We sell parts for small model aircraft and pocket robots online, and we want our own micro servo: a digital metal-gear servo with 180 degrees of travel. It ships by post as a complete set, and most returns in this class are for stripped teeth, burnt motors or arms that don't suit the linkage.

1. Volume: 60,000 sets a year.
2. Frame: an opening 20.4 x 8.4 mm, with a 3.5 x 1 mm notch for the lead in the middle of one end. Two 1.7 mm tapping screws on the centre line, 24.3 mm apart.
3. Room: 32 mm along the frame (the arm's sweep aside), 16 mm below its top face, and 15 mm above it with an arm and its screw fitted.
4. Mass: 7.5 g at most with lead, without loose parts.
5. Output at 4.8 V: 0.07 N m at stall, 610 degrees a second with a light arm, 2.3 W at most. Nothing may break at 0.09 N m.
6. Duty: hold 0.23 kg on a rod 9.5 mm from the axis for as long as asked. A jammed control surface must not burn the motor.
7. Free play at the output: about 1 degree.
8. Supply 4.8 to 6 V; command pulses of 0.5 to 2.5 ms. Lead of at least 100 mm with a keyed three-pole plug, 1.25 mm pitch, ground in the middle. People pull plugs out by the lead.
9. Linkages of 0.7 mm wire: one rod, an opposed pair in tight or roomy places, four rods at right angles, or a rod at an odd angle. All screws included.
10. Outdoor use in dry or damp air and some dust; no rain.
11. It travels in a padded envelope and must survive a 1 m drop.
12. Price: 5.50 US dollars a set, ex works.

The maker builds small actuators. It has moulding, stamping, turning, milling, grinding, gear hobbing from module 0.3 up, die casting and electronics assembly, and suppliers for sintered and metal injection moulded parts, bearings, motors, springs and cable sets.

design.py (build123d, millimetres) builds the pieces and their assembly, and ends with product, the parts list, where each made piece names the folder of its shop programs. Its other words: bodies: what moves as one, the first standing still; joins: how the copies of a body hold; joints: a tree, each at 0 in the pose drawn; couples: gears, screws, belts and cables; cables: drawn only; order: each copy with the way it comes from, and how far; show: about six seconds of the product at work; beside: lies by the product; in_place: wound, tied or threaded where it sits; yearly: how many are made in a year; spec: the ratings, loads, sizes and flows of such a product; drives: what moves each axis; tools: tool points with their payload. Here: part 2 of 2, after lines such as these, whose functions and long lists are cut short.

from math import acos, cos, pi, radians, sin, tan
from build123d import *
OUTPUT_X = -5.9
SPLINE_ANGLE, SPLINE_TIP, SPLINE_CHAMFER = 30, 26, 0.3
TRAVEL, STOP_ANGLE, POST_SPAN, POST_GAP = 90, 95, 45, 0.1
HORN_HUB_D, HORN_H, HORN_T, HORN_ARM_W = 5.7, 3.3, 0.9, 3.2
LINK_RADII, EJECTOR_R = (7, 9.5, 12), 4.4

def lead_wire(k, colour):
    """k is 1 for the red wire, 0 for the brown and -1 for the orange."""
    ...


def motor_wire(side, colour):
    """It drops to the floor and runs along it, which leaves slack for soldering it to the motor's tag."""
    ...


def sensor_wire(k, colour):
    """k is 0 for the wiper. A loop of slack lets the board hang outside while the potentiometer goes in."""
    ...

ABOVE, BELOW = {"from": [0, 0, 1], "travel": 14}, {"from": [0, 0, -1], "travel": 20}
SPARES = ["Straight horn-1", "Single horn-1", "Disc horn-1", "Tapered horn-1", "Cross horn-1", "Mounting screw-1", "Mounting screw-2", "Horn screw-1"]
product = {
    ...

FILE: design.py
    # The load hangs in the second link hole of a horn; the horns lie beside the servo, so the point is given on the shaft
    "tools": [{"on": "Output shaft-1", "at": [OUTPUT_X, -LINK_RADII[1], SPLINE_TIP + HORN_T], "payload_kg": 0.23}],
    # Supply: 4.8 to 6 V from the receiver on the red and brown wires (J1), 0.47 A at stall, 0.5 A at the limit; plug 1 A, wires 28 AWG.
    # 3.3 V, 10 mA, from the regulator U2: the controller U1 and the potentiometer.
    # Command: 0.5 to 2.5 ms pulses on the orange wire (J1) to U1.
    # Motor M1: bridge Q1 to Q4 (1 A), by the red and blue wires. U1 drives each gate by a pin of its own: only a low side switches with the PWM, at 200 kHz, while the
    # high side above it stays off (C5, C6), and 20 us with all four off lie between directions. At rest both low sides short the motor.
    # Overload: U1's comparator watches the shunt R3 and ends each pulse at 0.5 A, on any supply. After 0.5 s over 0.2 A the limit falls to a mean of 0.2 A
    # (0.03 N m, 0.4 W, the winding 50 K up) until the load has been lighter for 5 s. Its watchdog stops the bridge.
    # These are the settings of the controller's program; its code is left out
    # Potentiometer RV1: 10 bit input of U1, by the red, white and black wires. Cutting the supply stops the servo.
    "cables": [
        lead_wire(1, "#e8483f"), lead_wire(0, "#4a2c20"), lead_wire(-1, "#f59a3c"),
        motor_wire(-1, "red"), motor_wire(1, "blue"),
        sensor_wire(-1, "red"), sensor_wire(0, "white"), sensor_wire(1, "black"),
    ],
    # Teeth, pins, bush and foot get a lithium grease with PTFE before the top cover goes on. The board is programmed and wired to the lead
    # and the potentiometer on the bench; only the motor's two tags, which stand clear of the rim, are soldered in place. Neither is a step
    "order": [
        {"put": ["Main case-1"]},
        {"group": "motor", "steps": [{"put": ["Motor can-1", "Motor shaft-1"]}, {"put": ["Motor pinion-1"], "from": [0, 0, 1], "travel": 3}]},
        {"put": ["@motor"], **BELOW},
        {"put": ["Long pin-1", "Short pin-1"], **ABOVE},
        {"put": ["Thrust washer-1"], **ABOVE},
        *[{"put": [f"{which} gear-1"], **ABOVE} for which in ("First", "Second", "Third", "Fourth")],
        {"put": ["Output shaft-1"], **ABOVE},
        {"group": "top", "steps": [{"put": ["Top cover-1"]}, {"put": ["Bush-1"], **BELOW}]},
        {"put": ["@top"], **ABOVE},
        {"put": ["Potentiometer body-1", "Potentiometer shaft-1"], **BELOW},
        {"put": ["Control board-1"], **BELOW},
        {"put": ["Bottom cover-1"], **BELOW},
        {"put": [f"Case screw-{k}" for k in (1, 2, 3, 4)], **BELOW},
        {"put": ["Plug-1", "Contact-1", "Contact-2", "Contact-3"], **ABOVE},
        {"put": ["Twist tie-1"], "in_place": "tied"},
        {"put": SPARES, **ABOVE},
    ],
    "beside": SPARES,
    "show": [
        {"move": {"output": TRAVEL}, "seconds": 1}, {"move": {"output": -TRAVEL}, "seconds": 1.8}, {"move": {"output": 45}, "seconds": 1.2},
        {"move": {"output": -45}, "seconds": 1}, {"move": {"output": 0}, "seconds": 1},
    ],
    "spec": {"grams": 6, "volts": 4.8, "watts": 2.3, "loads": [{"joint": "output", "newton_metres": 0.09}]},
}
